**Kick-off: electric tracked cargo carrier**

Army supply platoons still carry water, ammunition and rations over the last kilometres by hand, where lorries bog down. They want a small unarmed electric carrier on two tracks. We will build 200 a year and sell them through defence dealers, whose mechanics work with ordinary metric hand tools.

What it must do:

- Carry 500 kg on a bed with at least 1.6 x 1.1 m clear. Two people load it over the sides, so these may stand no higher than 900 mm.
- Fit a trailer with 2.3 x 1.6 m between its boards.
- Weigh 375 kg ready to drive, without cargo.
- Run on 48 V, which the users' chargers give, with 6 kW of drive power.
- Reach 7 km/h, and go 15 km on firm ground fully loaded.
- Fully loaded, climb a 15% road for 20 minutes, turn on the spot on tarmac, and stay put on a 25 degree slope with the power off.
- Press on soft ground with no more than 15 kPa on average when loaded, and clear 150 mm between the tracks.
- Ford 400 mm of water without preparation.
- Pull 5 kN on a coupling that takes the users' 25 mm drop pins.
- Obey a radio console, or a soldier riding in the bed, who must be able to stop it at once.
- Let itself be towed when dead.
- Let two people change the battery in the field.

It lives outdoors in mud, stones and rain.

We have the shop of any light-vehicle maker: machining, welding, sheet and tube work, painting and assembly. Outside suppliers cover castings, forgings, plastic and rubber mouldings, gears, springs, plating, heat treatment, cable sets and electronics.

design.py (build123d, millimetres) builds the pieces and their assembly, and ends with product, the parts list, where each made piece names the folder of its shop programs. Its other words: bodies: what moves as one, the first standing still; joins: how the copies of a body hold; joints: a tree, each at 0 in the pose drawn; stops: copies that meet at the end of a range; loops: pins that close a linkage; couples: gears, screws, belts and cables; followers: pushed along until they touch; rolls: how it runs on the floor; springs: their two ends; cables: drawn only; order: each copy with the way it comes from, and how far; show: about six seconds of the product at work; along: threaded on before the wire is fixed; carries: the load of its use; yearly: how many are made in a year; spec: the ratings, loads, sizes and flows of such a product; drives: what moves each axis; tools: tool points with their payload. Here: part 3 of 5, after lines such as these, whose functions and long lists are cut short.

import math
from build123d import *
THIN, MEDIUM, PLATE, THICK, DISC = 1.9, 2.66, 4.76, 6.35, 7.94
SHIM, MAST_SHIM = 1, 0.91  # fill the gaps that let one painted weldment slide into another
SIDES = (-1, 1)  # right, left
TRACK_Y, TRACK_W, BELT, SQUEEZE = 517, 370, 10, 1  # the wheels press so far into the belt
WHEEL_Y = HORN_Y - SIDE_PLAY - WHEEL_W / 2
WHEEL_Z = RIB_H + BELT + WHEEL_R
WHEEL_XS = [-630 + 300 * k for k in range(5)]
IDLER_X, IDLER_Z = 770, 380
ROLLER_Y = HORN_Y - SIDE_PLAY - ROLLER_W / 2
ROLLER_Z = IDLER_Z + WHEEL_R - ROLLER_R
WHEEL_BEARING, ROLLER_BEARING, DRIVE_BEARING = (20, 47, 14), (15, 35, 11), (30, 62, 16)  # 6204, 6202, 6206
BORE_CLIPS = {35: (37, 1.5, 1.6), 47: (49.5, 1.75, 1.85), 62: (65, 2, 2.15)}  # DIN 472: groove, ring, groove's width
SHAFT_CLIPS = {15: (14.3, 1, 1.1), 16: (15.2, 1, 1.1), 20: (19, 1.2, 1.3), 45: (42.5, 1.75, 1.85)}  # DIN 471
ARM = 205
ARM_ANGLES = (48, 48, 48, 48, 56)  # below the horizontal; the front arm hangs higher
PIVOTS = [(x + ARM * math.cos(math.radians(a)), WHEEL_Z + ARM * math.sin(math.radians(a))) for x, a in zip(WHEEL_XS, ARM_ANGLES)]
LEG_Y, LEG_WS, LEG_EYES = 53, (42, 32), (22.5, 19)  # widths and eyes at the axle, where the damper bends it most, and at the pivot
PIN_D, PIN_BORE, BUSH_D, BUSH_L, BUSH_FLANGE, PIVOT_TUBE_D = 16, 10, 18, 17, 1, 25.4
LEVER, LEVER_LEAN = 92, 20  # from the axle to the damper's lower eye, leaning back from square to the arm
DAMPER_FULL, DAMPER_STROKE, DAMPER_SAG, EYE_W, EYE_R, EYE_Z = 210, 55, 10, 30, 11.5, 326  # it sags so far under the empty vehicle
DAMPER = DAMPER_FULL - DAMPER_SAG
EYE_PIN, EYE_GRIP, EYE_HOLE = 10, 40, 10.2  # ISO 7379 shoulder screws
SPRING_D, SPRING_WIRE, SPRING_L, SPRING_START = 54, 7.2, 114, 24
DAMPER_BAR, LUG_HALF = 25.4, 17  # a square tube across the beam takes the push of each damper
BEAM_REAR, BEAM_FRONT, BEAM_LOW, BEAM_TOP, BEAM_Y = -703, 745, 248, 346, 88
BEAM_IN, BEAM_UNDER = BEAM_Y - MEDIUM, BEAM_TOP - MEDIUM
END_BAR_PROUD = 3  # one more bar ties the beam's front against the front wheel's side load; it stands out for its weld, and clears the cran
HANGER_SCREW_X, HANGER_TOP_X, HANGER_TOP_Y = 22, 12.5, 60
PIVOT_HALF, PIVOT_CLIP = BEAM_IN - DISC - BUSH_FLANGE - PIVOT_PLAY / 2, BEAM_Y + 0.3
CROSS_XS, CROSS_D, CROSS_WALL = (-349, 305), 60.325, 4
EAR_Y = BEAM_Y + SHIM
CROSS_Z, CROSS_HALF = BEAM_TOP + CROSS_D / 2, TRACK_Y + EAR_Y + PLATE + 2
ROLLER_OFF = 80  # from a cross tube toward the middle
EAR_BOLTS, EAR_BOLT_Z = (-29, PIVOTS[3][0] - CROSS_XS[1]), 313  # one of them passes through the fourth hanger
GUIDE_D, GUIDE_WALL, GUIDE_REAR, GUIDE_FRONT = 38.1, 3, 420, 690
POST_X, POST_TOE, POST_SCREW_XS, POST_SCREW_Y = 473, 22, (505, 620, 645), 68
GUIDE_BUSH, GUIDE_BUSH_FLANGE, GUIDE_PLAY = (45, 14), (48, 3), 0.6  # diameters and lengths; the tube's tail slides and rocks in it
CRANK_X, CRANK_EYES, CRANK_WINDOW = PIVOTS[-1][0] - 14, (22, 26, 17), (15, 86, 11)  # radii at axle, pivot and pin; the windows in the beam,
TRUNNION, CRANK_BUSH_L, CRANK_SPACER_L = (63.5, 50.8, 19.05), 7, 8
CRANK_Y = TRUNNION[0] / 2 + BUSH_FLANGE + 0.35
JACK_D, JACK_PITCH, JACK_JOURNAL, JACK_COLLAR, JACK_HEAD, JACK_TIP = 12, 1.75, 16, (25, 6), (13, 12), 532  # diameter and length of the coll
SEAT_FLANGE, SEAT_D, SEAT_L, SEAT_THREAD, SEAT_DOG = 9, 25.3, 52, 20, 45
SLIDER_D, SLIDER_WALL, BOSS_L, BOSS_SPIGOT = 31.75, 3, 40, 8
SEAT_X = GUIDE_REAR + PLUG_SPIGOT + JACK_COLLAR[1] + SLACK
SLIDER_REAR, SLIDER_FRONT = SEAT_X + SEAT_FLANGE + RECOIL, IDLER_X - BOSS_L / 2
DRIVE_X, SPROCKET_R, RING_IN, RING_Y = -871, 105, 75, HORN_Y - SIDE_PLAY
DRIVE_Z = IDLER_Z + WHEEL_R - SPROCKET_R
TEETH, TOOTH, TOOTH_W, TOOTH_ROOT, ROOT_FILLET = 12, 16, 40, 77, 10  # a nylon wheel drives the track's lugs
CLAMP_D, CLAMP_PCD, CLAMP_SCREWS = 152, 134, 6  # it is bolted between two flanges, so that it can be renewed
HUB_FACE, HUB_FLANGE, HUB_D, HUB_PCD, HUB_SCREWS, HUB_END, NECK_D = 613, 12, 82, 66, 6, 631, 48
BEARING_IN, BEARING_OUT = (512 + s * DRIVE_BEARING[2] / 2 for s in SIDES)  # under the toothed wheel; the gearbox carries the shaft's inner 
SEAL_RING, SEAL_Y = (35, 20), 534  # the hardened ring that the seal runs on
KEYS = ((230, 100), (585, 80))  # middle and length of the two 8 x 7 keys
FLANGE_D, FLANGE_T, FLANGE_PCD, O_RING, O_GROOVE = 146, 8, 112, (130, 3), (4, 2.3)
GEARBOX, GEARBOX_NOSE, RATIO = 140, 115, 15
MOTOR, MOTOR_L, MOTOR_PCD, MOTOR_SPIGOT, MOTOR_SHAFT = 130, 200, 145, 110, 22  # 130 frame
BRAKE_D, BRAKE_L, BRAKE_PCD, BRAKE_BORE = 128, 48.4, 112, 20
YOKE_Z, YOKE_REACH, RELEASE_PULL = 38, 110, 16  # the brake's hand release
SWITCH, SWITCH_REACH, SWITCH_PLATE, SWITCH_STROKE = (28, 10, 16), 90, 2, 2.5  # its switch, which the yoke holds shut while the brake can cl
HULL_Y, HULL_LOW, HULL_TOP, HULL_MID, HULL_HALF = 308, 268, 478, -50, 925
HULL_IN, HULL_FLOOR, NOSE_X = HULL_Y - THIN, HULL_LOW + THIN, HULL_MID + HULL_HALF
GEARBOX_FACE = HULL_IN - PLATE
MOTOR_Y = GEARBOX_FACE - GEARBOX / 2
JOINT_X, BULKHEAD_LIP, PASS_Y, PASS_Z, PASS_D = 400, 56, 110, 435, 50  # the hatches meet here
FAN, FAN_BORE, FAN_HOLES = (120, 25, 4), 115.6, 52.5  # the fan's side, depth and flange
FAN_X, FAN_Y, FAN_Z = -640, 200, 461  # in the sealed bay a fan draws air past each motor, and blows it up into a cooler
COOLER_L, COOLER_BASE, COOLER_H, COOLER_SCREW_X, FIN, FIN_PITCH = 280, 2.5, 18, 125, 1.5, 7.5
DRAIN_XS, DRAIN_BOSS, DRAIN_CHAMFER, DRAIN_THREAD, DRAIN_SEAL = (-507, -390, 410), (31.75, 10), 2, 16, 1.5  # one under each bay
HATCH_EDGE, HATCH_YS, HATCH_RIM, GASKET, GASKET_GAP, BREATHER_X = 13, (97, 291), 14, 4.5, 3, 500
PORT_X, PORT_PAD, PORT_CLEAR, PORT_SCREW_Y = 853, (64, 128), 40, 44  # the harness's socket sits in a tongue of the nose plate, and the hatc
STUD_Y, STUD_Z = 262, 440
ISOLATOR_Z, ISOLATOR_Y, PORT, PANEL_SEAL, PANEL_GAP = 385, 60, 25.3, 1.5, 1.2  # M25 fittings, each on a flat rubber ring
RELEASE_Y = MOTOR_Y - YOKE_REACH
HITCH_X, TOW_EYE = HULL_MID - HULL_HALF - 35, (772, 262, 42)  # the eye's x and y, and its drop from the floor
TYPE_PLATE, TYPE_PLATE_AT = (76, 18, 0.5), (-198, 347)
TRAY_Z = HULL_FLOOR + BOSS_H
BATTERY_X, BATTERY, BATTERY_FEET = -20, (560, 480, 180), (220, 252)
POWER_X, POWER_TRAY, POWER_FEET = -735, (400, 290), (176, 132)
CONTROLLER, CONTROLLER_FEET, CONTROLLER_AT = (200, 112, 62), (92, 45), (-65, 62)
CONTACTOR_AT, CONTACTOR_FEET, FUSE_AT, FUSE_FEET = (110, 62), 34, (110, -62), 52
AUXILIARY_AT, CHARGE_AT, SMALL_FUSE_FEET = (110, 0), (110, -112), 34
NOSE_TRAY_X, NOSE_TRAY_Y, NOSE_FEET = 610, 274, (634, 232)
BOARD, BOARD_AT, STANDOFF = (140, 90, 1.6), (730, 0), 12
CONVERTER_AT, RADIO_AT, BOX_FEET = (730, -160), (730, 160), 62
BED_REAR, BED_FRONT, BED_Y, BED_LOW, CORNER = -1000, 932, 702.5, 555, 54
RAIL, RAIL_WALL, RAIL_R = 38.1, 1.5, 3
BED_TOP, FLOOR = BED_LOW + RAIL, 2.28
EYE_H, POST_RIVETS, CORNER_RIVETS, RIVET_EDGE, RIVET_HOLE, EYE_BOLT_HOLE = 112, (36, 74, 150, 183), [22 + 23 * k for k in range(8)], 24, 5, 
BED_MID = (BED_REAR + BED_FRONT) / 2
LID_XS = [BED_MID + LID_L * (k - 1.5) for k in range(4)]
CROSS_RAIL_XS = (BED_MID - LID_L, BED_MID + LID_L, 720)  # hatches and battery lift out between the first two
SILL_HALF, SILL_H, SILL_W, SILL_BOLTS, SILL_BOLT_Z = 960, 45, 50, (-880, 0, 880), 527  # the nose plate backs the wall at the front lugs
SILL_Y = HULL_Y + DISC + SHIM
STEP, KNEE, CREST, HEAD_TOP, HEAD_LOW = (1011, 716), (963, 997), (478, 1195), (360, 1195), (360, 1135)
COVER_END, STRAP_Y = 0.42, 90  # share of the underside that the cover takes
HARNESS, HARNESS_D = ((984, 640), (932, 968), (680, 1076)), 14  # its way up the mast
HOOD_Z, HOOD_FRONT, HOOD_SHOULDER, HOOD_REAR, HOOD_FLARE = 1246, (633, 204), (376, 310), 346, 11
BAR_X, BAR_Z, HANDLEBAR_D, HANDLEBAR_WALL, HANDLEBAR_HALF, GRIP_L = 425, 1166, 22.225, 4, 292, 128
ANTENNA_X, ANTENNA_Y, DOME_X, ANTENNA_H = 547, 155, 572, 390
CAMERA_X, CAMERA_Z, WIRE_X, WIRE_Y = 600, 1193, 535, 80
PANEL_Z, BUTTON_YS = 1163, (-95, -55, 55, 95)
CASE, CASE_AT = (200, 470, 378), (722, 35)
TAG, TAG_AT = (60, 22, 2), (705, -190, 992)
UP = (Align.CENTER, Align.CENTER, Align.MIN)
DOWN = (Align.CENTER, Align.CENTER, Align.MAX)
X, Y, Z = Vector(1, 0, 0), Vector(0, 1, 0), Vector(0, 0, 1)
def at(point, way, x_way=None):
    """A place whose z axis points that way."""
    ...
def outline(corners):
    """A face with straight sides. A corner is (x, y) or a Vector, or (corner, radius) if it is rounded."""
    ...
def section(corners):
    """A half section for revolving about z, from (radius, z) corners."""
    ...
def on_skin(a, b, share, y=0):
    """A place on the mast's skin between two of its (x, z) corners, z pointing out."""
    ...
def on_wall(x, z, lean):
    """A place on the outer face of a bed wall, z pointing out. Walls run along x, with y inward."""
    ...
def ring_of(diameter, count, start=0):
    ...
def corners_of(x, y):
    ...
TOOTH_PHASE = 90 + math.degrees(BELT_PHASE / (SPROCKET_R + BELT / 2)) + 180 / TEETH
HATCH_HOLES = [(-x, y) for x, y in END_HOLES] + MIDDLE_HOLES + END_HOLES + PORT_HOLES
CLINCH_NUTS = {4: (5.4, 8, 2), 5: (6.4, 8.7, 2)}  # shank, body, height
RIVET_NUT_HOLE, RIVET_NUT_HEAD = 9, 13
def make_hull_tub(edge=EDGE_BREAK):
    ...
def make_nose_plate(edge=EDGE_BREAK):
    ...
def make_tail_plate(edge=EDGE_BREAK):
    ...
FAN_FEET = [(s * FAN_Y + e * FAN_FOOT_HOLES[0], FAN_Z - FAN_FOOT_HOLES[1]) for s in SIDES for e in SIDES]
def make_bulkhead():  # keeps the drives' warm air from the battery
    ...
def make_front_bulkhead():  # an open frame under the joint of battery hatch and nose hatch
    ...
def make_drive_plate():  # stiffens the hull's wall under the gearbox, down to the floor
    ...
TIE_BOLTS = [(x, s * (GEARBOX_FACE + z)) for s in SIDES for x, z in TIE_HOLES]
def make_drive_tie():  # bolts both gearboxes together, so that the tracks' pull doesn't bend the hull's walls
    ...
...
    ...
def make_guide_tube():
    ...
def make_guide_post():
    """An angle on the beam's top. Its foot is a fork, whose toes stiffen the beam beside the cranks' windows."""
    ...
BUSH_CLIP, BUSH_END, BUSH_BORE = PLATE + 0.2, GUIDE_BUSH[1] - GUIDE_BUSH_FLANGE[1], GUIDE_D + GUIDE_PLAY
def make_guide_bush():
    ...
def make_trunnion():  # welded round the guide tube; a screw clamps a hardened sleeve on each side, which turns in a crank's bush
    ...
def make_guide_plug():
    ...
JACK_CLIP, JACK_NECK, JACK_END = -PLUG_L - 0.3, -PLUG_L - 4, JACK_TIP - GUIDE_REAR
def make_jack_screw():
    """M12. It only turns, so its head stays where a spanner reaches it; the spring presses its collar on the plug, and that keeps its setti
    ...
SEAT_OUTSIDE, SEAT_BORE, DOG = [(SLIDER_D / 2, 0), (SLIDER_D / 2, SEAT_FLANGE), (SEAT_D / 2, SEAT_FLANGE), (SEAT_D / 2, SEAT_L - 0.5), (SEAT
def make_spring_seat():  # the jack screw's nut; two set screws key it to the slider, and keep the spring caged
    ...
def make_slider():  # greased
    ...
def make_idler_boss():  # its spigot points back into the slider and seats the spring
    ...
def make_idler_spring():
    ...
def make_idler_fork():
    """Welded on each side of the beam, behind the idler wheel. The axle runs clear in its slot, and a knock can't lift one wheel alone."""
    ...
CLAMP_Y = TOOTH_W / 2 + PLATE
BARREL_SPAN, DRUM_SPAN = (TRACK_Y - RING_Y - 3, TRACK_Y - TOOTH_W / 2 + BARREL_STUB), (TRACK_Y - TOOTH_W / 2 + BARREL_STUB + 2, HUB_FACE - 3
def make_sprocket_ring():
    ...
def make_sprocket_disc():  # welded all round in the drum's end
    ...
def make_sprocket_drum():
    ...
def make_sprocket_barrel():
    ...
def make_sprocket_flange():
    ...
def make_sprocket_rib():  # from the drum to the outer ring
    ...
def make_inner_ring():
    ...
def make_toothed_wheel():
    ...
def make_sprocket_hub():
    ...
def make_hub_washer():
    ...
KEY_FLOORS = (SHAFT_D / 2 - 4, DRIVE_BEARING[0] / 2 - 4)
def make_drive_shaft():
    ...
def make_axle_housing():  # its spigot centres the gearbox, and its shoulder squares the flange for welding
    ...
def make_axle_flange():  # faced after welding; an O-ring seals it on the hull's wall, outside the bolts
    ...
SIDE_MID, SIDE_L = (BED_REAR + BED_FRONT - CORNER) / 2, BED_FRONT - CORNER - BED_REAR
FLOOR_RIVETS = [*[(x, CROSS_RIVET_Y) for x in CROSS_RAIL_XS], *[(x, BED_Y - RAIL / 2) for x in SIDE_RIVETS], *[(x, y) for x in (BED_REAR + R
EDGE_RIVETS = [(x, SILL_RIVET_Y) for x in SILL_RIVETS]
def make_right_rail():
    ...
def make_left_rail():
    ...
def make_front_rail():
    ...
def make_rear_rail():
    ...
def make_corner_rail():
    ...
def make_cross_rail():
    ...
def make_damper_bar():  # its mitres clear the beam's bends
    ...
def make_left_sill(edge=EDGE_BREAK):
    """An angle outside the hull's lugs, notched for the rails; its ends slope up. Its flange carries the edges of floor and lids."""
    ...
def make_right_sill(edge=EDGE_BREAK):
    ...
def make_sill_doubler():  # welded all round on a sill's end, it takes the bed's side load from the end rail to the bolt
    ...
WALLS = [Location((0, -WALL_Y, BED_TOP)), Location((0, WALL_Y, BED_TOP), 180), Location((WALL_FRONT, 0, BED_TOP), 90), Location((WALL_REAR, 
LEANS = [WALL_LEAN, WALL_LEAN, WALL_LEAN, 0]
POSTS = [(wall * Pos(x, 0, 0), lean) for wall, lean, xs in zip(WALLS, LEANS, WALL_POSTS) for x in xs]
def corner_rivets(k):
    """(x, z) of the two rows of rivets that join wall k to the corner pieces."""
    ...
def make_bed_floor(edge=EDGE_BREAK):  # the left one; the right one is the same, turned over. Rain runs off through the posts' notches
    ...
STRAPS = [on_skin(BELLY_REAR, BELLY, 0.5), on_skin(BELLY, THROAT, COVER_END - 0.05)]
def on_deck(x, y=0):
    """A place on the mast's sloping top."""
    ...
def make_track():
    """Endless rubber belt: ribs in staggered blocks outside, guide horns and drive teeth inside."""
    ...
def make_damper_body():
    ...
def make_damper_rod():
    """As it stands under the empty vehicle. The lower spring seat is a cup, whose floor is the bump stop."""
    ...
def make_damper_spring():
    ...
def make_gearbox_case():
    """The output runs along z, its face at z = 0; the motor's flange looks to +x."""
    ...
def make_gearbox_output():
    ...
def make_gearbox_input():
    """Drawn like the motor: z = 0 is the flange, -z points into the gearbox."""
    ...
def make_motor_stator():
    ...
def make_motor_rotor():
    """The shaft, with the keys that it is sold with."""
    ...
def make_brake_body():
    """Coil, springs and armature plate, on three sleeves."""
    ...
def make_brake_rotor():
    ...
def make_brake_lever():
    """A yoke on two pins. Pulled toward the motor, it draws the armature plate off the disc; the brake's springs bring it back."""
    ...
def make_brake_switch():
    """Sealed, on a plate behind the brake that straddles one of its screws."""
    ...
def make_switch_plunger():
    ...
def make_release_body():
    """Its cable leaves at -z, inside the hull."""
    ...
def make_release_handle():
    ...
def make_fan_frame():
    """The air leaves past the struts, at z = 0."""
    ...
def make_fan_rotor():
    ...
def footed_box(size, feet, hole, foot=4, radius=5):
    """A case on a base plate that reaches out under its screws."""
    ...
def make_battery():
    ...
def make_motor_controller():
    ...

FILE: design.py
def make_contactor():
    with BuildPart() as contactor:
        add(footed_box((54, 54, 62), [(s * CONTACTOR_FEET, 0) for s in SIDES], 5.5, 6, 24))
        with Locations(*[(s * 14, 0, 62) for s in SIDES]):
            Cylinder(4, 14, align=UP)
    return contactor.part


def make_fuse_holder():
    with BuildPart() as holder:
        add(footed_box((88, 34, 26), [(s * FUSE_FEET, 0) for s in SIDES], 5.5, 6))
        with Locations((0, 0, 26)):
            Box(36, 22, 10, align=UP)
            with Locations(*[(s * 30, 0) for s in SIDES]):
                Cylinder(4, 16, align=UP)
    return holder.part


def make_small_fuse():
    with BuildPart() as holder:
        add(footed_box((56, 22, 18), [(s * SMALL_FUSE_FEET, 0) for s in SIDES], 5.5, 6))
        with Locations(*[(s * 15, 0, 18) for s in SIDES]):
            Cylinder(2.5, 12, align=UP)
    return holder.part


def make_converter():
    with BuildPart() as converter:
        add(footed_box((110, 74, 32), [(s * BOX_FEET, 0) for s in SIDES], 4.5))
        with Locations(*[(0, y, 32) for y in (-24, -12, 0, 12, 24)]):
            Box(100, 3, 8, align=UP)
    return converter.part


def make_radio():
    with BuildPart() as radio:
        add(footed_box((110, 70, 28), [(s * BOX_FEET, 0) for s in SIDES], 4.5))
        with Locations(*[(x, 0, 28) for x in (-35, 0, 18, 36)]):
            Cylinder(4.5, 10, align=UP)  # sockets: board, camera, rod antenna, dome antenna
    return radio.part

def make_isolator():
    """Its body lies inside the hull, at -z."""
    with BuildPart() as switch:
        revolve(section([(0, -50), (26, -50), (26, -THIN - PANEL_GAP), (12.5, -THIN - PANEL_GAP), (12.5, 8), (11, 8), (11, 12), (6.05, 12), (6.05, -8), (0, -8)]))
        with Locations(*[(s * 14, 0, -50) for s in SIDES]):
            Cylinder(5, 16, align=DOWN)
    return switch.part


def make_isolator_key():
    with BuildPart() as key:
        revolve(section([(0, -8), (6, -8), (6, 12.2), (9, 12.2), (9, 16), (0, 16)]))
        with BuildSketch(Plane.XY.offset(14)):
            SlotOverall(48, 8)
        extrude(amount=16)
    return key.part


def make_charging_socket():
    """With its screw cap on."""
    with BuildPart() as socket:
        revolve(section([(0, -30), (11, -30), (11, -12), (12.5, -12), (12.5, 0), (17, 0), (17, 4), (15, 4), ((15, 22), 2), (0, 22)]))
    return socket.part


def base_flutes(radius):
    """Finger grooves round an antenna's base."""
    with BuildPart() as flutes:
        with Locations((0, 0, 12)):
            with PolarLocations(radius + 4, 8):
                Cylinder(8, 30, align=UP)
    return flutes.part


def make_antenna():
    with BuildPart() as antenna:
        revolve(section([(0, -16), (8, -16), (8, 0), (52, 0), (52, 14), ((48, 34), 10), (24, 38), (22, 52), (16, 58), (14, 62), (14, 185), (15.5, 185), (15.5, 193), (13, 193),
                         (13, ANTENNA_H - 14), (15.5, ANTENNA_H - 14), ((15.5, ANTENNA_H), 3), (0, ANTENNA_H)]))
        add(base_flutes(51), mode=Mode.SUBTRACT)
    return antenna.part


def make_dome():
    with BuildPart() as dome:
        revolve(section([(0, -16), (8, -16), (8, 0), (50, 0), (50, 12), ((45, 36), 12), (0, 36)]))
        add(base_flutes(48), mode=Mode.SUBTRACT)
    return dome.part


def make_camera():
    """Drawn where it stands: a barrel that looks forward, on a foot with a hollow M16 stem."""
    with BuildPart() as camera:
        with Locations(at((CAMERA_X - 36, 0, CAMERA_Z), X)):
            Cylinder(29, 70, align=UP)
        fillet(camera.edges().filter_by(GeomType.CIRCLE), 7)
        with Locations(on_deck(CAMERA_X)):
            Cone(26, 16, 26, align=UP)
            Cylinder(8, 14, align=DOWN)
        with Locations(at((CAMERA_X + 34, 0, CAMERA_Z), X)):
            Hole(18, 5)
    return camera.part


def make_camera_window():
    with BuildPart() as window:
        Cylinder(18, 3, align=UP)
    return window.part


def grip(bore):
    with BuildPart() as rubber:
        revolve(section([(bore, 0), (22, 0), (22, 5), (16, 7), (17, GRIP_L / 2), (16, GRIP_L - 12), (18, GRIP_L - 10), ((18, GRIP_L + 4), 3), (0, GRIP_L + 4), (0, GRIP_L + 0.5), (bore, GRIP_L + 0.5)]))
    return rubber.part


def make_fixed_grip():
    return grip(0.97 * HANDLEBAR_D / 2)  # stretches onto the bar


def make_throttle_grip():
    return grip(HANDLEBAR_D / 2 + 0.1)


THROTTLE_SCREW = at((0, -HANDLEBAR_D / 2 - 12, -12), -Y)


def make_throttle_housing():
    with BuildPart() as housing:
        revolve(section([(HANDLEBAR_D / 2, 0), (HANDLEBAR_D / 2, -24), ((25, -24), 3), ((25, 0), 3)]))
        with Locations(THROTTLE_SCREW):
            Cylinder(2.5, 26, mode=Mode.SUBTRACT)  # M5
    return housing.part


def make_console_case():
    """A moulded hard case on its edge: lid toward -x, feet toward +x, handle on top."""
    depth, width, height = CASE
    seam = -30
    with BuildPart() as case:
        with BuildSketch(Plane.YZ):
            with Locations((0, height / 2)):
                RectangleRounded(width - 16, height - 16, 36)
        extrude(amount=depth / 2 - 4, both=True)
        fillet(case.edges().group_by(Axis.X)[0] + case.edges().group_by(Axis.X)[-1], 22)
        for x, thick in ((seam, 22), (-66, 8), (56, 8)):  # the rim at the seam, and two bands that it stands on
            with BuildSketch(Plane.YZ.offset(x)):
                with Locations((0, height / 2)):
                    RectangleRounded(width, height, 44)
            extrude(amount=thick / 2, both=True)
        with BuildSketch(Plane.YZ.offset(seam)):
            with Locations((0, height + 2)):
                RectangleRounded(150, 40, 12)
                RectangleRounded(118, 16, 6, mode=Mode.SUBTRACT)
        extrude(amount=9, both=True)
        with Locations(*[(seam, s * 140, height - 2) for s in SIDES]):
            Box(60, 44, 14)  # latches
        with Locations(*[at((depth / 2 - 4, s * (width / 2 - 62), z), X) for s in SIDES for z in (60, 255, 320)]):
            Cylinder(9, 4, align=UP)
    return case.part


def make_case_tag():
    with BuildPart() as tag:
        with BuildSketch():
            with Locations((TAG[0] / 2 - 8, 0)):
                RectangleRounded(*TAG[:2], 4)
            Circle(2, mode=Mode.SUBTRACT)
        extrude(amount=TAG[2] / 2, both=True)
    return tag.part


def make_type_plate():
    with BuildPart() as plate:
        with BuildSketch():
            RectangleRounded(*TYPE_PLATE[:2], 2)
        extrude(amount=TYPE_PLATE[2])
    return plate.part


def make_stop_collar():
    with BuildPart() as collar:
        revolve(section([(0, -13), (11, -13), (11, 0), (14.75, 0), ((14.75, 11), 1.2), (9.15, 11), (9.15, 0), (0, 0)]))
    return collar.part


def make_stop_button():
    with BuildPart() as button:
        revolve(section([(0, 5), (9, 5), (9, 20), ((20, 20), 1.5), ((20, 39), 9), (0, 39)]))
    return button.part


def make_stop_contacts():
    with BuildPart() as contacts:
        with Locations((0, 0, -13)):
            Box(29.5, 29.5, 6, align=DOWN)
            Box(19.7, 38, 34, align=DOWN)
    return contacts.part


def make_push_button():
    with BuildPart() as button:
        revolve(section([(0, -30), (8.5, -30), (8.5, -16), (9.5, -16), (9.5, 0), (11, 0), (11, 1.2), (10.2, 2), (7.25, 2), (7.25, 2.3), (0, 2.3)]))
        with Locations(*[(x, 0, -30) for x in (-4.75, 4.75)]):
            Box(0.5, 2.8, 7, align=DOWN)
    return button.part


PLUG_HIGH, PLUG_REACH = 43, 40  # the harness's plug, from the nose plate to its outlet


def make_harness_socket():
    with BuildPart() as socket:
        revolve(section([(0, -12), (12.5, -12), (12.5, 0), (17, 0), (17, 3), (11, 3), (11, 15), (0, 15)]))
    return socket.part


def make_harness_plug():
    with BuildPart() as plug:
        revolve(section([(11, 4), (14.5, 4), (14.5, 22), (11, 24), ((11, PLUG_HIGH + 11), 6), (0, PLUG_HIGH + 11), (0, 15), (11, 15)]))
        with Locations(at((0, 0, PLUG_HIGH), X)):
            Cylinder(10, PLUG_REACH, align=UP)  # cable clamp
    return plug.part


def make_breather():
    with BuildPart() as vent:
        extrude(hexagon(32), amount=6)
        revolve(section([(0, -10), (12.5, -10), (12.5, 0), (14, 0), ((14, 14), 4), (0, 14)]))
    return vent.part


def make_drain_plug():
    with BuildPart() as screw:
        revolve(section([(0, -12), (DRAIN_THREAD / 2, -12), (DRAIN_THREAD / 2, 0), (10.5, 0), (10.5, 3), (0, 3)]))
        extrude(Pos(0, 0, 3) * hexagon(8), amount=-7.5, mode=Mode.SUBTRACT)
    return screw.part


def grommet(hole, bore, outside):
    """For a 2 mm panel."""
    with BuildPart() as ring:
        revolve(section([((bore / 2, 2), 0.4), ((outside / 2, 2), 0.8), ((outside / 2, 0), 0.8), (hole / 2, 0), (hole / 2, -2), ((outside / 2, -2), 0.8), ((outside / 2, -4), 0.8), ((bore / 2, -4), 0.4)]))
    return ring.part


# Standard parts

def hexagon(across):
    return outline(ring_of(across / math.cos(math.pi / 6), 6))


HEXAGONS = {8: (13, 5.3, 6.8), 10: (16, 6.4, 8.4), 12: (18, 7.5, 10.8)}  # across flats, head, nut
CAP_HEADS = {3: (5.5, 2.5), 4: (7, 3), 5: (8.5, 4), 6: (10, 5), 8: (13, 6), 10: (16, 8)}  # across, key
BUTTON_HEADS = {5: (9.5, 2.75, 3), 8: (14, 4.4, 5)}  # across, height, key
SEAL_WASHER = 1.5  # a bonded seal's steel ring


def hex_bolt(d, length):
    with BuildPart() as bolt:
        extrude(hexagon(HEXAGONS[d][0]), amount=HEXAGONS[d][1])
        Cylinder(d / 2, length, align=DOWN)
    return bolt.part


def cap_screw(d, length):
    with BuildPart() as screw:
        Cylinder(CAP_HEADS[d][0] / 2, d, align=UP)
        Cylinder(d / 2, length, align=DOWN)
        extrude(Pos(0, 0, d) * hexagon(CAP_HEADS[d][1]), amount=-0.55 * d, mode=Mode.SUBTRACT)
    return screw.part


def button_screw(d, length):
    across, high, key = BUTTON_HEADS[d]
    with BuildPart() as screw:
        revolve(section([(0, -length), (d / 2, -length), (d / 2, 0), (across / 2, 0), (across / 2, 0.3 * high), (0.62 * key, high), (0, high)]))
        extrude(Pos(0, 0, high) * hexagon(key), amount=-0.6 * high, mode=Mode.SUBTRACT)
    return screw.part


def nut(d, across=None, high=None, insert=0):
    across, high = across or HEXAGONS[d][0], high or HEXAGONS[d][2]
    with BuildPart() as part:
        extrude(hexagon(across), amount=high)
        if insert:
            Cylinder(0.45 * across, high + insert, align=UP)
        Hole(d / 2)
    return part.part


def clinch_nut(d):
    shank, body, high = CLINCH_NUTS[d]
    with BuildPart() as part:
        revolve(section([(d / 2, -0.9), (shank / 2, -0.9), (shank / 2, 0), (body / 2, 0), (body / 2, high), (d / 2, high)]))
    return part.part


def make_hatch_nut():
    """As set. Its end is closed, and its head is the hatch's spacer."""
    head, body, collar = RIVET_NUT_HEAD / 2, RIVET_NUT_HOLE / 2, 0.67 * RIVET_NUT_HOLE
    with BuildPart() as part:
        revolve(section([(3.6, GASKET_GAP), (head, GASKET_GAP), (head, 0), (body, 0), (body, -THIN), (collar, -THIN), (collar, -THIN - 1.6), (body, -THIN - 2.2), (body, -17), (0, -17),
                         (0, -15.5), (3, -15.5), (3, -4), (3.6, -4)]))
    return part.part


def make_damper_pin():
    with BuildPart() as screw:
        revolve(section([(0, -13), (3.25, -13), (4, -12.25), (4, -2.8), (3.1, -2.8), (3.1, 0), (EYE_PIN / 2, 0), (EYE_PIN / 2, EYE_GRIP), (8, EYE_GRIP), (8, EYE_GRIP + 7), (0, EYE_GRIP + 7)]))
        extrude(Pos(0, 0, EYE_GRIP + 7) * hexagon(5), amount=-4.2, mode=Mode.SUBTRACT)
    return screw.part


def make_slotted_shim():
    """Open toward +y, so that it slips in over a started bolt."""
    with BuildPart() as shim:
        with BuildSketch():
            RectangleRounded(25, 25, 2)
            with Locations((0, 10)):
                SlotOverall(31, 11, rotation=90, mode=Mode.SUBTRACT)
        extrude(amount=SHIM)
    return shim.part


def make_o_ring():
    with BuildPart() as ring:
        Torus(sum(O_RING) / 2, O_RING[1] / 2)
    return ring.part


def make_bolt_seal_lip():
    with BuildPart() as lip:
        revolve(section([(5.35, 0.45), (5.6, -0.22), (5.85, -0.22), (6.3, 0), (6.3, SEAL_WASHER), (5.85, SEAL_WASHER + 0.22), (5.6, SEAL_WASHER + 0.22), (5.35, SEAL_WASHER - 0.45)]))
    return lip.part


def sleeve(bore, outside, length):
    with BuildPart() as part:
        Cylinder(outside / 2, length, align=UP)
        Hole(bore / 2)
    return part.part


def bearing_rings(bearing):
    """Inner and outer ring, with the corner radius that clears a turned shoulder."""
    bore, outside, width = bearing
    race, corner, rings = bore / 2 + 0.16 * (outside - bore), 0.6 if bore < 20 else 1, []
    for seat, back in ((bore / 2, race), (outside / 2, race + 0.1)):
        with BuildPart() as ring:
            revolve(section([((seat, 0), corner), (back, 0), (back, width), ((seat, width), corner)]))
        rings.append(ring.part)
    return rings


SHAFT_RINGS = {15: (3.6, 2.2, 1.7, 3.4, 3.3), 16: (3.7, 2.2, 1.7, 3.4, 3.3), 20: (4, 2.6, 2, 4, 3.6), 45: (6.7, 4.7, 2.5, 6, 6)}  # lugs' height, back, plier holes, lugs' width, gap
BORE_RINGS = {35: (5.4, 3.4, 2.5, 6.8), 47: (6.4, 4.4, 2.5, 7.3), 62: (7.3, 5.5, 2.5, 8.1)}  # lugs' height, back, plier holes, gap


def shaft_circlip(d):
    (groove, thick, _), (lug, back, hole, wide, gap) = SHAFT_CLIPS[d], SHAFT_RINGS[d]
    inner, eye = groove / 2, gap / 2 + wide / 2
    with BuildPart() as ring:
        with BuildSketch() as flat:
            with Locations((0, 0.2 * back)):
                Circle(inner + 0.8 * back)
            with Locations((-eye, -0.6 * inner), (eye, -0.6 * inner)):
                Rectangle(wide, inner + lug, align=(Align.CENTER, Align.MAX))
            Circle(inner + lug, mode=Mode.INTERSECT)
            Circle(inner, mode=Mode.SUBTRACT)
            Rectangle(gap, inner + 2 * lug, align=(Align.CENTER, Align.MAX), mode=Mode.SUBTRACT)
            fillet(flat.vertices(), 0.15 * back)
            with Locations(*[(s * eye, -math.sqrt((inner + lug - hole) ** 2 - eye ** 2)) for s in SIDES]):
                Circle(hole / 2, mode=Mode.SUBTRACT)
        extrude(amount=thick)
    return ring.part


def bore_circlip(d):
    (groove, thick, _), (lug, back, hole, gap) = BORE_CLIPS[d], BORE_RINGS[d]
    outer = groove / 2
    reach, eye = outer - lug + hole, gap / 2 + hole
    turn = math.asin(eye / reach)
    with BuildPart() as ring:
        with BuildSketch() as flat:
            Circle(outer + back)
            with Locations((0, -0.2 * back)):
                Circle(outer - 0.8 * back, mode=Mode.SUBTRACT)
            with Locations(Rot(0, 0, math.degrees(turn)) * Pos(-gap / 4, -outer)):
                Rectangle(2 * hole + gap / 2, 2 * lug)
            mirror(about=Plane.YZ)
            Circle(outer, mode=Mode.INTERSECT)
            Rectangle(gap, 2 * outer, align=(Align.CENTER, Align.MAX), mode=Mode.SUBTRACT)
            fillet(flat.vertices(), 0.2 * back)
            with Locations(*[(s * eye, -reach * math.cos(turn)) for s in SIDES]):
                Circle(hole / 2, mode=Mode.SUBTRACT)
        extrude(amount=thick)
    return ring.part


def flanged_bush(length):
    with BuildPart() as bush:
        revolve(section([(PIN_D / 2 + 0.03, BUSH_FLANGE), (12, BUSH_FLANGE), (12, 0), (BUSH_D / 2, 0), (BUSH_D / 2, BUSH_FLANGE - length), (PIN_D / 2 + 0.03, BUSH_FLANGE - length)]))
    return bush.part


def make_shaft_seal():
    lip, rim = SEAL_RING[0] / 2, DRIVE_BEARING[1] / 2
    with BuildPart() as seal:
        revolve(section([(lip, 0.3), (lip + 1.5, 0), (rim, 0), (rim, 7), (rim - 3, 7), (rim - 3, 2), (lip + 2.1, 2), (lip + 2.5, 6.6), (lip + 1.6, 6.6), (lip, 5), (lip + 1.4, 1.6), (lip, 0.8)]))
    return seal.part


def make_seal_ring():
    bore, outside, length = DRIVE_BEARING[0] / 2, SEAL_RING[0] / 2, SEAL_RING[1]
    with BuildPart() as ring:
        revolve(section([((bore, 0), 0.3), (outside - 0.3, 0), (outside, 1), (outside, length - 1), (outside - 0.3, length), ((bore, length), 0.3)]))
    return ring.part


def parallel_key(length):
    with BuildPart() as key:
        with BuildSketch():
            SlotOverall(length, 8)
        extrude(amount=7)
        chamfer(key.faces().sort_by(Axis.Z)[0].edges() + key.faces().sort_by(Axis.Z)[-1].edges(), 0.3)
    return key.part


def blind_rivet(stack):
    """As set; the mandrel's stub stays in its bore."""
    d, head, rim, crown, bulb, bore = 4.8, 10.1, 0.7, 2, 7, 2.95 / 2
    with BuildPart() as rivet:
        with BuildSketch(Plane.XZ):
            with BuildLine():
                Polyline((head / 2, rim), (head / 2, 0), (d / 2, 0), (d / 2, -stack))
                Spline((d / 2, -stack), (bulb / 2, -stack - 0.4 * d), (0.54 * d, -stack - d), tangents=((1, 0), (-0.2, -1)))
                Polyline((0.54 * d, -stack - d), (bore, -stack - d), (bore, crown))
                ThreePointArc((bore, crown), (0.32 * head, rim + 0.72 * (crown - rim)), (head / 2, rim))
            make_face()
        revolve(axis=Axis.Z)
    return rivet.part


def make_lashing_eye():
    with BuildPart() as eye:
        revolve(section([(0, -13), (3.25, -13), (4, -12.25), (4, 0), (10, 0), (10, 2.7), (9.8, 2.7), (2.24, 6), (0, 6)]))
        with Locations(Location((0, 0, 18), (90, 0, 0))):
            Torus(14, 4)
    return eye.part


def set_screw(d, length):
    with BuildPart() as screw:
        revolve(section([(0, -length), (0.38 * d, -length), (d / 2, 0.12 * d - length), (d / 2, 0), (0, 0)]))
        extrude(hexagon(d / 2), amount=-0.8 * d, mode=Mode.SUBTRACT)
    return screw.part

# Where things stand. Lists run from the right side to the left, and from the rear to the front.

def across(x, y, z, way=-1):
    """A place whose z axis points to that side; on the right, its y axis points up."""
    return at((x, y, z), Y * way)


def below(place, depth):
    """The far side of a sheet, looking away from it."""
    return place * Pos(0, 0, -depth) * Rot(180, 0, 0)


HULL = Pos(HULL_MID, 0, 0)
HULL_ENDS = [HULL * Rot(0, 0, 180), HULL]
HATCH_Z = HULL_TOP + GASKET_GAP
PORTS = [HULL_ENDS[0] * Pos(BREATHER_X, 0, HATCH_Z + THIN), HULL * Pos(PORT_X, 0, HULL_TOP)]
DRAINS = [at((x, 0, HULL_LOW), -Z) for x in DRAIN_XS]
FAN_BRACKETS = [Pos(FAN_X, s * FAN_Y, FAN_Z) for s in SIDES]
FANS = [below(bracket, THIN) for bracket in FAN_BRACKETS]
FAN_SCREWS = [bracket * Pos(x, y, 0) for bracket in FAN_BRACKETS for x, y in corners_of(FAN_HOLES, FAN_HOLES)]
BRACKET_SCREWS = [at((FAN_X + FAN_WALL + THIN, y, z), X) for y, z in FAN_FEET]
COOLERS = [Pos(FAN_X, s * FAN_Y, HATCH_Z + THIN) for s in SIDES]
COOLER_SCREWS = [cooler * Pos(x, y, COOLER_BASE) for cooler in COOLERS for x, y in COOLER_HOLES]
SILL_JOINTS = [at((BED_MID + x, s * (HULL_Y + DISC), SILL_BOLT_Z), Y * s, X * -s) for s in SIDES for x in SILL_BOLTS]
SILL_DOUBLERS = [at((BED_MID + e * SILL_BOLTS[-1], s * (SILL_Y + THIN + MEDIUM / 2), SILL_BOLT_Z), Y * -e, X * e) for s in SIDES for e in SIDES]
SILL_WASHERS = [place * Pos(0, 0, SHIM + THIN + (MEDIUM if x else 0)) for place, x in zip(SILL_JOINTS, SILL_BOLTS * 2)]
BATTERY_SCREWS = [(BATTERY_X + x, y) for x, y in corners_of(*BATTERY_FEET)]
TRAY_SCREWS = [(POWER_X + x, y) for x, y in corners_of(*POWER_FEET)]
NOSE_SCREWS = [(NOSE_FEET[0], s * NOSE_FEET[1]) for s in SIDES]
POWER_DECK, NOSE_DECK = Pos(POWER_X, 0, TRAY_Z + THICK), Pos(0, 0, TRAY_Z + THIN)
CONTROLLERS = [POWER_DECK * Pos(CONTROLLER_AT[0], s * CONTROLLER_AT[1], 0) for s in SIDES]
CHARGER, ISOLATOR = (at((HULL_MID - HULL_HALF, s * ISOLATOR_Y, ISOLATOR_Z), -X) for s in SIDES)
RELEASE_PORTS = [at((HULL_MID - HULL_HALF, s * RELEASE_Y, DRIVE_Z), -X) for s in SIDES]
BREATHER, SOCKET, CHARGING, *RELEASES = (place * Pos(0, 0, PANEL_GAP) for place in [*PORTS, CHARGER, *RELEASE_PORTS])
STUDS = [at((NOSE_X, s * STUD_Y, STUD_Z), X) for s in SIDES]
TIE = Pos(DRIVE_X, 0, DRIVE_Z + GEARBOX / 2)

CENTRES = [s * TRACK_Y for s in SIDES]
STATIONS = [(y, k) for y in CENTRES for k in range(5)]
ARMS = [across(PIVOTS[k][0], y, PIVOTS[k][1]) * Rot(0, 0, ARM_ANGLES[k]) for y, k in STATIONS]
PLAIN_ARMS, FRONT_ARMS = [arm for arm, (_, k) in zip(ARMS, STATIONS) if k < 4], ARMS[4::5]
PIVOT_ENDS = [across(arm.position.X, arm.position.Y, arm.position.Z, e) for arm in ARMS for e in SIDES]
HANGERS = [Location(arm.position, 90 - 90 * e) for arm in ARMS for e in SIDES]
LEVERS = [arm * Location((-ARM, 0, 0), LEVER_LEAN) for arm in ARMS]
LOW_EYES = [(lever * Pos(0, LEVER, 0)).position for lever in LEVERS]
TOP_EYES = [Vector(eye.X + math.sqrt(DAMPER ** 2 - (EYE_Z - eye.Z) ** 2), eye.Y, EYE_Z) for eye in LOW_EYES]
DAMPERS = [at(top, low - top, X) for top, low in zip(TOP_EYES, LOW_EYES)]
BEAM_BARS = [(eye.X + LUG_HALF + DAMPER_BAR / 2, eye.Y) for eye in TOP_EYES] + [(BEAM_FRONT + END_BAR_PROUD - DAMPER_BAR / 2, y) for y in CENTRES]
EYES = [at(eye, Y * math.copysign(1, eye.Y)) for pair in zip(TOP_EYES, LOW_EYES) for eye in pair]
AXLES = [(WHEEL_XS[k], y, WHEEL_Z) for y, k in STATIONS] + [(IDLER_X, y, IDLER_Z) for y in CENTRES]
WHEELS = [across(x, y + e * WHEEL_Y, z, e) for x, y, z in AXLES for e in SIDES]
ROLLER_AXLES = [(x - e * ROLLER_OFF, y, ROLLER_Z) for y in CENTRES for x, e in zip(CROSS_XS, SIDES)]
ROLLERS = [across(x, y + e * ROLLER_Y, z, e) for x, y, z in ROLLER_AXLES for e in SIDES]
EARS = [at((x, y + e * (EAR_Y + PLATE / 2), CROSS_Z), Y * -end, X * end) for y in CENTRES for x, end in zip(CROSS_XS, SIDES) for e in SIDES]
SHORT_JOINTS, LONG_JOINTS = ([at((x, y + e * (EAR_Y + PLATE), EAR_BOLT_Z), Y * e, way * -e) for y in CENTRES for x in xs for e in SIDES] for xs, way in ((EAR_HOLES[:-1], X), (EAR_HOLES[-1:], Z)))
GUIDES = [at((0, y, IDLER_Z), X, Y) for y in CENTRES]
POST_SCREWS = [Pos(x, y + s * POST_SCREW_Y, BEAM_TOP + PLATE) for y in CENTRES for x in POST_SCREW_XS for s in SIDES]
GUIDE_BUSHES = [at((POST_X + PLATE, y, IDLER_Z), -X, Y) for y in CENTRES]
CRANK_PINS = [across(CRANK_X, y + e * TRUNNION[0] / 2, IDLER_Z, e) for y in CENTRES for e in SIDES]
DOGS = [guide * at((s * (SLIDER_D / 2 - 0.3), 0, SEAT_X + SEAT_DOG), X * s) for guide in GUIDES for s in SIDES]

DRIVES = [across(DRIVE_X, 0, DRIVE_Z, s) for s in SIDES]
SHAFTS = [drive * Rot(0, 0, -s * TOOTH_PHASE) for drive, s in zip(DRIVES, SIDES)]
CLAMP_PLACES = [shaft * Pos(x, y, TRACK_Y + CLAMP_Y) for shaft in SHAFTS for x, y in ring_of(CLAMP_PCD, CLAMP_SCREWS)]
SEALED = [drive * Pos(x, y, HULL_Y + FLANGE_T) for drive in DRIVES for x, y in ring_of(FLANGE_PCD, 6)] + STUDS  # bolts that pass the hull's walls
MOTORS = [at((DRIVE_X + GEARBOX_NOSE, s * MOTOR_Y, DRIVE_Z), X, Z * s) for s in SIDES]
YOKES = [motor * Pos(0, 0, MOTOR_L + YOKE_Z) for motor in MOTORS]

RAIL_Z, FLOOR_TOP = BED_LOW + RAIL / 2, BED_TOP + FLOOR
LIDS = [Pos(x, 0, BED_TOP) for x in LID_XS]
POST_RIVET_PLACES = [place * on_wall(0, z, lean) for place, lean in POSTS for z in POST_RIVETS]
CORNER_RIVET_PLACES = [WALLS[k] * on_wall(x, z, LEANS[k]) for k in range(4) for row in corner_rivets(k) for x, z in row]
LASHINGS = [place * on_wall(0, EYE_H, lean) for place, lean in POSTS]
COVER_SCREWS = [strap * Pos(s * STRAP_Y, 0, 0) for strap in STRAPS for s in SIDES]
LACINGS = [on_skin(a, b, 0.55) * Pos(0, 0, -HARNESS_D / 2 - 0.5 - MEDIUM) for a, b in zip(HARNESS, HARNESS[1:])]
BUTTONS = [at((HEAD_TOP[0], y, PANEL_Z), -X) for y in BUTTON_YS]
STOP = at((HEAD_TOP[0], 0, PANEL_Z), -X)
AERIALS = [Pos(ANTENNA_X, -ANTENNA_Y, HOOD_Z), Pos(DOME_X, ANTENNA_Y, HOOD_Z)]
TAG_PLACE = at(TAG_AT, (1, -2, 3), X)
GRIPS = [across(BAR_X, s * (HANDLEBAR_HALF - GRIP_L), BAR_Z, s) for s in SIDES]


def copies(piece, places):
    return [place * piece for place in places]


def shifted(places, z):
    return [place * Pos(0, 0, z) for place in places]


def patterned(places, points, z):
    return [place * Pos(x, y, z) for place in places for x, y in points]


if __name__ == "__main__":
    wheel_rings, roller_rings, drive_rings = map(bearing_rings, (WHEEL_BEARING, ROLLER_BEARING, DRIVE_BEARING))
    wheel_half, roller_half = WHEEL_BEARING[2] / 2, ROLLER_BEARING[2] / 2
    bore_clip, shaft_clip = {d: bore_circlip(d) for d in BORE_CLIPS}, {d: shaft_circlip(d) for d in SHAFT_CLIPS}
    here = [Location()]
    assembly = Compound(children=[
        HULL * make_hull_tub(),  # Hull tub-1
        HULL * make_nose_plate(),  # Nose plate-1
        HULL_ENDS[0] * make_tail_plate(),  # Tail plate-1
        HULL_ENDS[0] * make_bulkhead(),  # Bulkhead-1
        HULL_ENDS[1] * make_front_bulkhead(),  # Front bulkhead-1
        *copies(make_drive_plate(), shifted(DRIVES, GEARBOX_FACE)),  # Drive plate
        *copies(make_cross_tube(), [across(x, 0, CROSS_Z) for x in CROSS_XS]),  # Cross tube
        *copies(make_tube_gusset(), [at((x, s * HULL_Y, BEAM_TOP), X * s, Y * s) for s in SIDES for x in CROSS_XS]),  # Tube gusset
        *copies(make_beam_ear(), EARS),  # Beam ear
        *copies(make_roller_axle(), [across(*p) for p in ROLLER_AXLES]),  # Roller axle
        *copies(make_bed_lug(), [across(*place.position) * Pos(0, 0, math.copysign(DISC / 2, place.position.Y)) for place in SILL_JOINTS]),  # Bed lug
        *copies(make_tow_eye(), [Location((TOW_EYE[0], s * TOW_EYE[1], HULL_LOW), 90 - 90 * s) for s in SIDES]),  # Tow eye
        Pos(HITCH_X, 0, HULL_LOW - THICK) * make_hitch(),  # Hitch-1
        across(TYPE_PLATE_AT[0], -HULL_Y, TYPE_PLATE_AT[1]) * make_type_plate(),  # Type plate-1
        *copies(make_floor_boss(), patterned(here, BATTERY_SCREWS + TRAY_SCREWS + NOSE_SCREWS, HULL_FLOOR)),  # Floor boss
        *copies(make_drain_boss(), DRAINS),  # Drain boss
        *copies(sleeve(DRAIN_THREAD + 0.2, 20, DRAIN_SEAL), shifted(DRAINS, DRAIN_BOSS[1])),  # Drain seal
        *copies(make_drain_plug(), shifted(DRAINS, DRAIN_BOSS[1] + DRAIN_SEAL)),  # Drain plug
        *copies(make_hatch_nut(), patterned([HULL], HATCH_HOLES, HULL_TOP)),  # Hatch nut
        *copies(make_end_gasket(), shifted(HULL_ENDS, HULL_TOP)),  # End gasket
        HULL * Pos(0, 0, HULL_TOP) * make_battery_gasket(),  # Battery gasket-1
        PORTS[1] * make_port_gasket(),  # Port gasket-1
        HULL_ENDS[0] * Pos(0, 0, HATCH_Z) * make_tail_hatch(),  # Tail hatch-1
        HULL_ENDS[1] * Pos(0, 0, HATCH_Z) * make_end_hatch(),  # End hatch-1
        HULL * Pos(0, 0, HATCH_Z) * make_battery_hatch(),  # Battery hatch-1
        *copies(cap_screw(6, 16), patterned([HULL], HATCH_HOLES, HATCH_Z + THIN)),  # Hatch screw
        BREATHER * make_breather(),  # Breather-1
        SOCKET * make_harness_socket(),  # Harness socket-1
        SOCKET * make_harness_plug(),  # Harness plug-1
        CHARGING * make_charging_socket(),  # Charging socket-1
        *copies(nut(25, 30, 3.5), [below(place, THIN) for place in [*PORTS, CHARGER, *RELEASE_PORTS]] + [ISOLATOR]),  # Panel nut
        *copies(sleeve(25, 32, PANEL_SEAL), [*PORTS, CHARGER, *RELEASE_PORTS, below(ISOLATOR, THIN)]),  # Panel seal
        *copies(grommet(PASS_D, 42, 58), [end * at((JOINT_X + BULKHEAD_LIP / 2, s * PASS_Y, PASS_Z), X) for end in HULL_ENDS for s in SIDES]),  # Bulkhead grommet

        *copies(make_gearbox_case(), shifted(DRIVES, GEARBOX_FACE)),  # Gearbox case
        *copies(make_gearbox_output(), shifted(SHAFTS, GEARBOX_FACE)),  # Gearbox output
        *copies(make_gearbox_input(), MOTORS),  # Gearbox input
        *copies(make_motor_stator(), MOTORS),  # Motor stator
        *copies(make_motor_rotor(), MOTORS),  # Motor rotor
        *copies(cap_screw(8, 25), patterned(MOTORS, ring_of(MOTOR_PCD, 4, 45), 12)),  # Motor screw
        *copies(make_brake_body(), shifted(MOTORS, MOTOR_L)),  # Brake body

        *copies(make_brake_rotor(), shifted(MOTORS, MOTOR_L)),  # Brake rotor
        *copies(make_brake_lever(), YOKES),  # Brake lever
        *copies(make_brake_switch(), shifted(MOTORS, MOTOR_L)),  # Brake switch
        *copies(make_switch_plunger(), patterned(MOTORS, [(0, SWITCH_REACH)], MOTOR_L)),  # Switch plunger
        *copies(cap_screw(6, 60), patterned(MOTORS, ring_of(BRAKE_PCD, 3, 90), MOTOR_L + BRAKE_L)),  # Brake screw
        *copies(make_release_body(), RELEASES),  # Release body
        *copies(make_release_handle(), RELEASES),  # Release handle
        *copies(make_axle_housing(), DRIVES),  # Axle housing
        *copies(make_axle_flange(), shifted(DRIVES, HULL_Y)),  # Axle flange
        *copies(make_o_ring(), shifted(DRIVES, HULL_Y + O_GROOVE[1] / 2)),  # Flange O-ring
        *copies(sleeve(12.6, 16, SEAL_WASHER), SEALED),  # Bolt seal ring
        *copies(make_bolt_seal_lip(), SEALED),  # Bolt seal lip
        *copies(hex_bolt(10, 35), shifted(SEALED[:12], SEAL_WASHER)),  # Flange bolt
        TIE * make_drive_tie(),  # Drive tie-1
        *copies(hex_bolt(10, 20), patterned([TIE], TIE_BOLTS, PLATE)),  # Tie bolt
        *copies(make_drive_shaft(), SHAFTS),  # Drive shaft
        *copies(parallel_key(KEYS[0][1]), [shaft * at((KEY_FLOORS[0], 0, KEYS[0][0]), X, Z) for shaft in SHAFTS]),  # Gearbox key
        *copies(parallel_key(KEYS[1][1]), [shaft * at((KEY_FLOORS[1], 0, KEYS[1][0]), X, Z) for shaft in SHAFTS]),  # Hub key
        *copies(drive_rings[0], shifted(DRIVES, BEARING_IN)),  # Drive bearing inner
        *copies(drive_rings[1], shifted(DRIVES, BEARING_IN)),  # Drive bearing outer
        *copies(bore_clip[62], shifted(DRIVES, BEARING_OUT)),  # Drive circlip
        *copies(make_seal_ring(), shifted(DRIVES, BEARING_OUT)),  # Seal ring
        *copies(make_shaft_seal(), [below(drive, -SEAL_Y) for drive in DRIVES]),  # Shaft seal
        *copies(make_sprocket_hub(), SHAFTS),  # Sprocket hub
        *copies(make_sprocket_disc(), shifted(SHAFTS, HUB_FACE - DISC)),  # Sprocket disc
        *copies(make_sprocket_ring(), shifted(SHAFTS, TRACK_Y + RING_Y - PLATE)),  # Sprocket ring
        *copies(make_sprocket_drum(), shifted(SHAFTS, DRUM_SPAN[0])),  # Sprocket drum
        *copies(make_sprocket_rib(), [shaft * Pos(0, 0, TRACK_Y) * Rot(0, 0, (k + 0.5) * 360 / CLAMP_SCREWS) * Rot(90, 0, 0) for shaft in SHAFTS for k in range(CLAMP_SCREWS)]),  # Sprocket rib
        *copies(make_sprocket_flange(), [shaft * Pos(0, 0, TRACK_Y + z) for shaft in SHAFTS for z in (-CLAMP_Y, TOOTH_W / 2)]),  # Sprocket flange
        *copies(make_sprocket_barrel(), shifted(SHAFTS, BARREL_SPAN[0])),  # Sprocket barrel
        *copies(make_inner_ring(), shifted(SHAFTS, TRACK_Y - RING_Y)),  # Inner ring
        *copies(make_toothed_wheel(), shifted(SHAFTS, TRACK_Y - TOOTH_W / 2)),  # Toothed wheel
        *copies(cap_screw(8, 60), CLAMP_PLACES),  # Clamp screw
        *copies(nut(8, insert=2.4), [below(place, 2 * CLAMP_Y) for place in CLAMP_PLACES]),  # Clamp nut
        *copies(cap_screw(8, 20), patterned(SHAFTS, ring_of(HUB_PCD, HUB_SCREWS), HUB_FACE + HUB_FLANGE)),  # Sprocket screw
        *copies(make_hub_washer(), shifted(SHAFTS, HUB_END)),  # Hub washer
        *copies(hex_bolt(10, 25), shifted(SHAFTS, HUB_END + PLATE)),  # Hub bolt

        *copies(make_track_beam(), [Pos(0, y, 0) for y in CENTRES]),  # Track beam
        *copies(make_slotted_shim(), shifted(SHORT_JOINTS + LONG_JOINTS, -PLATE - SHIM)),  # Ear shim
        *copies(hex_bolt(10, 25), SHORT_JOINTS),  # Ear bolt
        *copies(hex_bolt(10, 30), LONG_JOINTS),  # Long ear bolt
        *copies(nut(10, insert=3), [below(place, PLATE + SHIM + MEDIUM + DISC * (place in LONG_JOINTS)) for place in SHORT_JOINTS + LONG_JOINTS]),  # Ear nut
        *copies(make_hanger(), [place for n, place in enumerate(HANGERS) if n % 10 < 8]),  # Hanger
        *copies(make_front_hanger(), [place for n, place in enumerate(HANGERS) if n % 10 >= 8]),  # Front hanger
        *copies(button_screw(8, 12), patterned(PIVOT_ENDS, [(s * HANGER_SCREW_X, 0) for s in SIDES], BEAM_Y)),  # Hanger side screw
        *copies(cap_screw(8, 12), [place * Pos(s * HANGER_TOP_X, HANGER_TOP_Y, BEAM_TOP - place.position.Z) for place in HANGERS for s in SIDES]),  # Hanger top screw
        *copies(make_damper_bar(), [at((x, y, BEAM_UNDER - DAMPER_BAR / 2), X, Y) for x, y in BEAM_BARS]),  # Damper bar
        *copies(make_damper_lug(), [across(*eye) * Pos(0, 0, e * (CLEVIS_Y + PLATE / 2)) for eye in TOP_EYES for e in SIDES]),  # Damper lug
        *copies(make_pivot_pin(), ARMS),  # Pivot pin
        *copies(shaft_clip[16], shifted(PIVOT_ENDS, PIVOT_CLIP)),  # Pivot circlip
        *copies(make_pivot_tube(), ARMS),  # Pivot tube
        *copies(flanged_bush(BUSH_L), shifted(PIVOT_ENDS, PIVOT_HALF)),  # Pivot bush
        *copies(make_arm_leg(), [arm * Pos(0, 0, e * (LEG_Y - PLATE / 2)) for arm in PLAIN_ARMS for e in SIDES]),  # Arm leg
        *copies(make_crank_leg(), [arm * Pos(0, 0, e * (CRANK_Y + THICK / 2)) for arm in FRONT_ARMS for e in SIDES]),  # Crank leg
        *copies(make_arm_web(), [arm * Rot(90, 0, 0) for arm in PLAIN_ARMS]),  # Arm web
        *copies(make_front_web(), [arm * Rot(90, 0, 0) for arm in FRONT_ARMS]),  # Front web
        *copies(make_arm_lever(), [lever * Pos(0, 0, e * (CLEVIS_Y + PLATE / 2)) for lever in LEVERS for e in SIDES]),  # Arm lever
        *copies(make_wheel_axle(), [across(*p) for p in AXLES]),  # Wheel axle
        *copies(make_damper_body(), DAMPERS),  # Damper body
        *copies(make_damper_rod(), DAMPERS),  # Damper rod
        *copies(make_damper_spring(), shifted(DAMPERS, SPRING_START)),  # Damper spring
        *copies(make_damper_pin(), shifted(EYES, -EYE_GRIP / 2)),  # Damper bolt
        *copies(sleeve(8.4, 16, 1.6), [below(eye, EYE_GRIP / 2) for eye in EYES]),  # Damper washer
        *copies(nut(8, insert=2.4), [below(eye, EYE_GRIP / 2 + 1.6) for eye in EYES]),  # Damper nut
        *copies(make_wheel_hub(), WHEELS),  # Wheel hub
        *copies(make_wheel_tyre(), WHEELS),  # Wheel tyre
        *copies(make_hub_cap(), WHEELS),  # Hub cap
        *copies(wheel_rings[0], shifted(WHEELS, -wheel_half)),  # Wheel bearing inner
        *copies(wheel_rings[1], shifted(WHEELS, -wheel_half)),  # Wheel bearing outer
        *copies(bore_clip[47], [below(wheel, wheel_half) for wheel in WHEELS]),  # Wheel bore circlip
        *copies(shaft_clip[20], shifted(WHEELS, wheel_half)),  # Wheel axle circlip
        *copies(make_roller_hub(), ROLLERS),  # Roller hub
        *copies(make_roller_tyre(), ROLLERS),  # Roller tyre
        *copies(roller_rings[0], shifted(ROLLERS, -roller_half)),  # Roller bearing inner
        *copies(roller_rings[1], shifted(ROLLERS, -roller_half)),  # Roller bearing outer
        *copies(bore_clip[35], [below(roller, roller_half) for roller in ROLLERS]),  # Roller bore circlip
        *copies(shaft_clip[15], shifted(ROLLERS, roller_half)),  # Roller axle circlip
        *copies(make_idler_fork(), [across(x, y + e * (BEAM_Y + PLATE / 2), z) for x, y, z in AXLES[-2:] for e in SIDES]),  # Idler fork
        *copies(make_guide_post(), [Pos(0, y, 0) for y in CENTRES]),  # Guide post
        *copies(make_guide_bush(), GUIDE_BUSHES),  # Guide bush
        *copies(shaft_clip[GUIDE_BUSH[0]], shifted(GUIDE_BUSHES, BUSH_CLIP)),  # Guide circlip
        *copies(cap_screw(8, 20), POST_SCREWS),  # Guide screw
        *copies(nut(8, insert=2.4), [below(place, PLATE + MEDIUM) for place in POST_SCREWS]),  # Guide nut
        *copies(make_guide_tube(), shifted(GUIDES, GUIDE_REAR)),  # Guide tube
        *copies(make_guide_plug(), shifted(GUIDES, GUIDE_REAR)),  # Guide plug
        *copies(make_trunnion(), shifted(GUIDES, CRANK_X)),  # Trunnion
        *copies(flanged_bush(CRANK_BUSH_L), [below(pin, TRUNNION[0] / 2 - CRANK_Y) for pin in CRANK_PINS]),  # Crank bush
        *copies(sleeve(10.2, PIN_D, CRANK_SPACER_L), CRANK_PINS),  # Crank sleeve
        *copies(sleeve(10.5, 20, 2), shifted(CRANK_PINS, CRANK_SPACER_L)),  # Crank washer
        *copies(cap_screw(10, 20), shifted(CRANK_PINS, CRANK_SPACER_L + 2)),  # Crank screw
        *copies(make_jack_screw(), shifted(GUIDES, GUIDE_REAR)),  # Jack screw
        *copies(shaft_clip[JACK_JOURNAL], [below(guide, -GUIDE_REAR - JACK_CLIP) for guide in GUIDES]),  # Jack circlip
        *copies(make_spring_seat(), shifted(GUIDES, SEAT_X)),  # Spring seat
        *copies(set_screw(DOG, 8), DOGS),  # Slider stop screw
        *copies(make_idler_spring(), shifted(GUIDES, SEAT_X + SEAT_L)),  # Idler spring
        *copies(make_slider(), shifted(GUIDES, SLIDER_REAR)),  # Slider
        *copies(make_idler_boss(), [below(guide, -IDLER_X) for guide in GUIDES]),  # Idler boss
        *copies(make_track(), [across(0, y, 0) for y in CENTRES]),  # Track

        Pos(BATTERY_X, 0, TRAY_Z) * make_battery(),  # Battery-1
        *copies(cap_screw(8, 16), patterned(here, BATTERY_SCREWS, TRAY_Z + 5)),  # Battery screw
        Pos(POWER_X, 0, TRAY_Z) * make_power_tray(),  # Power tray-1
        *copies(cap_screw(8, 16), patterned(here, TRAY_SCREWS, TRAY_Z + THICK)),  # Power tray screw
        *copies(make_motor_controller(), CONTROLLERS),  # Motor controller
        POWER_DECK * Pos(*CONTACTOR_AT) * make_contactor(),  # Contactor-1
        POWER_DECK * Pos(*FUSE_AT) * make_fuse_holder(),  # Main fuse-1
        POWER_DECK * Pos(*AUXILIARY_AT) * make_small_fuse(),  # Auxiliary fuse-1
        POWER_DECK * Pos(*CHARGE_AT) * make_small_fuse(),  # Charging fuse-1
        *copies(cap_screw(5, 12), patterned([POWER_DECK], POWER_SCREWS, 6)),  # Power unit screw
        *copies(make_fan_bracket(), FAN_BRACKETS),  # Fan bracket
        *copies(clinch_nut(4), [below(place, 2 * THIN) for place in BRACKET_SCREWS]),  # Bracket nut
        *copies(cap_screw(4, 10), BRACKET_SCREWS),  # Bracket screw
        *copies(make_fan_frame(), FANS),  # Fan frame
        *copies(make_fan_rotor(), FANS),  # Fan rotor
        *copies(cap_screw(4, 16), FAN_SCREWS),  # Fan screw
        *copies(nut(4, 7, 3.2, 1.8), [below(place, THIN + FAN[2]) for place in FAN_SCREWS]),  # Fan nut
        *copies(make_cooler(), COOLERS + [below(place, THIN) for place in COOLERS]),  # Cooler
        *copies(cap_screw(4, 16), COOLER_SCREWS),  # Cooler screw
        *copies(nut(4, 7, 3.2, 1.8), [below(place, THIN + 2 * COOLER_BASE) for place in COOLER_SCREWS]),  # Cooler nut
        ISOLATOR * make_isolator(),  # Isolator-1
        ISOLATOR * make_isolator_key(),  # Isolator key-1
        Location() * make_nose_tray(),  # Nose tray-1
        *copies(cap_screw(8, 12), patterned([NOSE_DECK], NOSE_SCREWS, 0)),  # Nose tray screw
        *copies(hex_bolt(10, 50), [below(stud, 2 * THIN) for stud in STUDS]),  # Nose bolt
        *copies(nut(10, insert=3), shifted(STUDS, SEAL_WASHER)),  # Nose nut
        NOSE_DECK * Pos(*CONVERTER_AT) * make_converter(),  # Converter-1
        NOSE_DECK * Pos(*RADIO_AT) * make_radio(),  # Radio-1
        *copies(clinch_nut(4), [below(place, THIN) for place in patterned([NOSE_DECK], BOX_SCREWS, 0)]),  # Nose unit nut
        *copies(cap_screw(4, 10), patterned([NOSE_DECK], BOX_SCREWS, 4)),  # Nose unit screw
        *copies(sleeve(3, 4.2, STANDOFF), patterned(here, BOARD_SCREWS, TRAY_Z)),  # Board standoff
        Pos(*BOARD_AT, TRAY_Z + STANDOFF) * make_control_board(),  # Control board-1
        *copies(cap_screw(3, 8), patterned(here, BOARD_SCREWS, TRAY_Z + STANDOFF + BOARD[2])),  # Board screw

        Location((SIDE_MID, RAIL / 2 - BED_Y, RAIL_Z)) * make_right_rail(),  # Right rail-1
        Location((SIDE_MID, BED_Y - RAIL / 2, RAIL_Z), 180) * make_left_rail(),  # Left rail-1
        Location((BED_FRONT - RAIL / 2, 0, RAIL_Z), 90) * make_front_rail(),  # Front rail-1
        Location((BED_REAR + RAIL / 2, 0, RAIL_Z), -90) * make_rear_rail(),  # Rear rail-1
        *copies(make_corner_rail(), [Location((BED_FRONT - CORNER / 2, s * (BED_Y - CORNER / 2), RAIL_Z), 90 + 45 * s) * Pos(0, RAIL / 2, 0) for s in SIDES]),  # Corner rail
        *copies(make_cross_rail(), [Location((x, 0, RAIL_Z), 90) for x in CROSS_RAIL_XS]),  # Cross rail
        Location() * make_right_sill(),  # Right sill-1
        Location() * make_left_sill(),  # Left sill-1
        *copies(make_sill_doubler(), SILL_DOUBLERS),  # Sill doubler
        *copies(make_slotted_shim(), SILL_JOINTS),  # Sill shim
        *copies(sleeve(10.5, 20, 2), SILL_WASHERS),  # Sill washer
        *copies(hex_bolt(10, 16), shifted(SILL_WASHERS, 2)),  # Sill bolt
        *copies(make_bed_floor(), [Location((0, 0, FLOOR_TOP), (180, 0, 0)), Pos(0, 0, BED_TOP)]),  # Bed floor
        *copies(blind_rivet(FLOOR + RAIL_WALL), [Pos(x, s * y, FLOOR_TOP) for s in SIDES for x, y in FLOOR_RIVETS]),  # Floor rivet
        *copies(blind_rivet(FLOOR + THIN), [Pos(x, s * y, FLOOR_TOP) for s in SIDES for x, y in EDGE_RIVETS]),  # Sill rivet
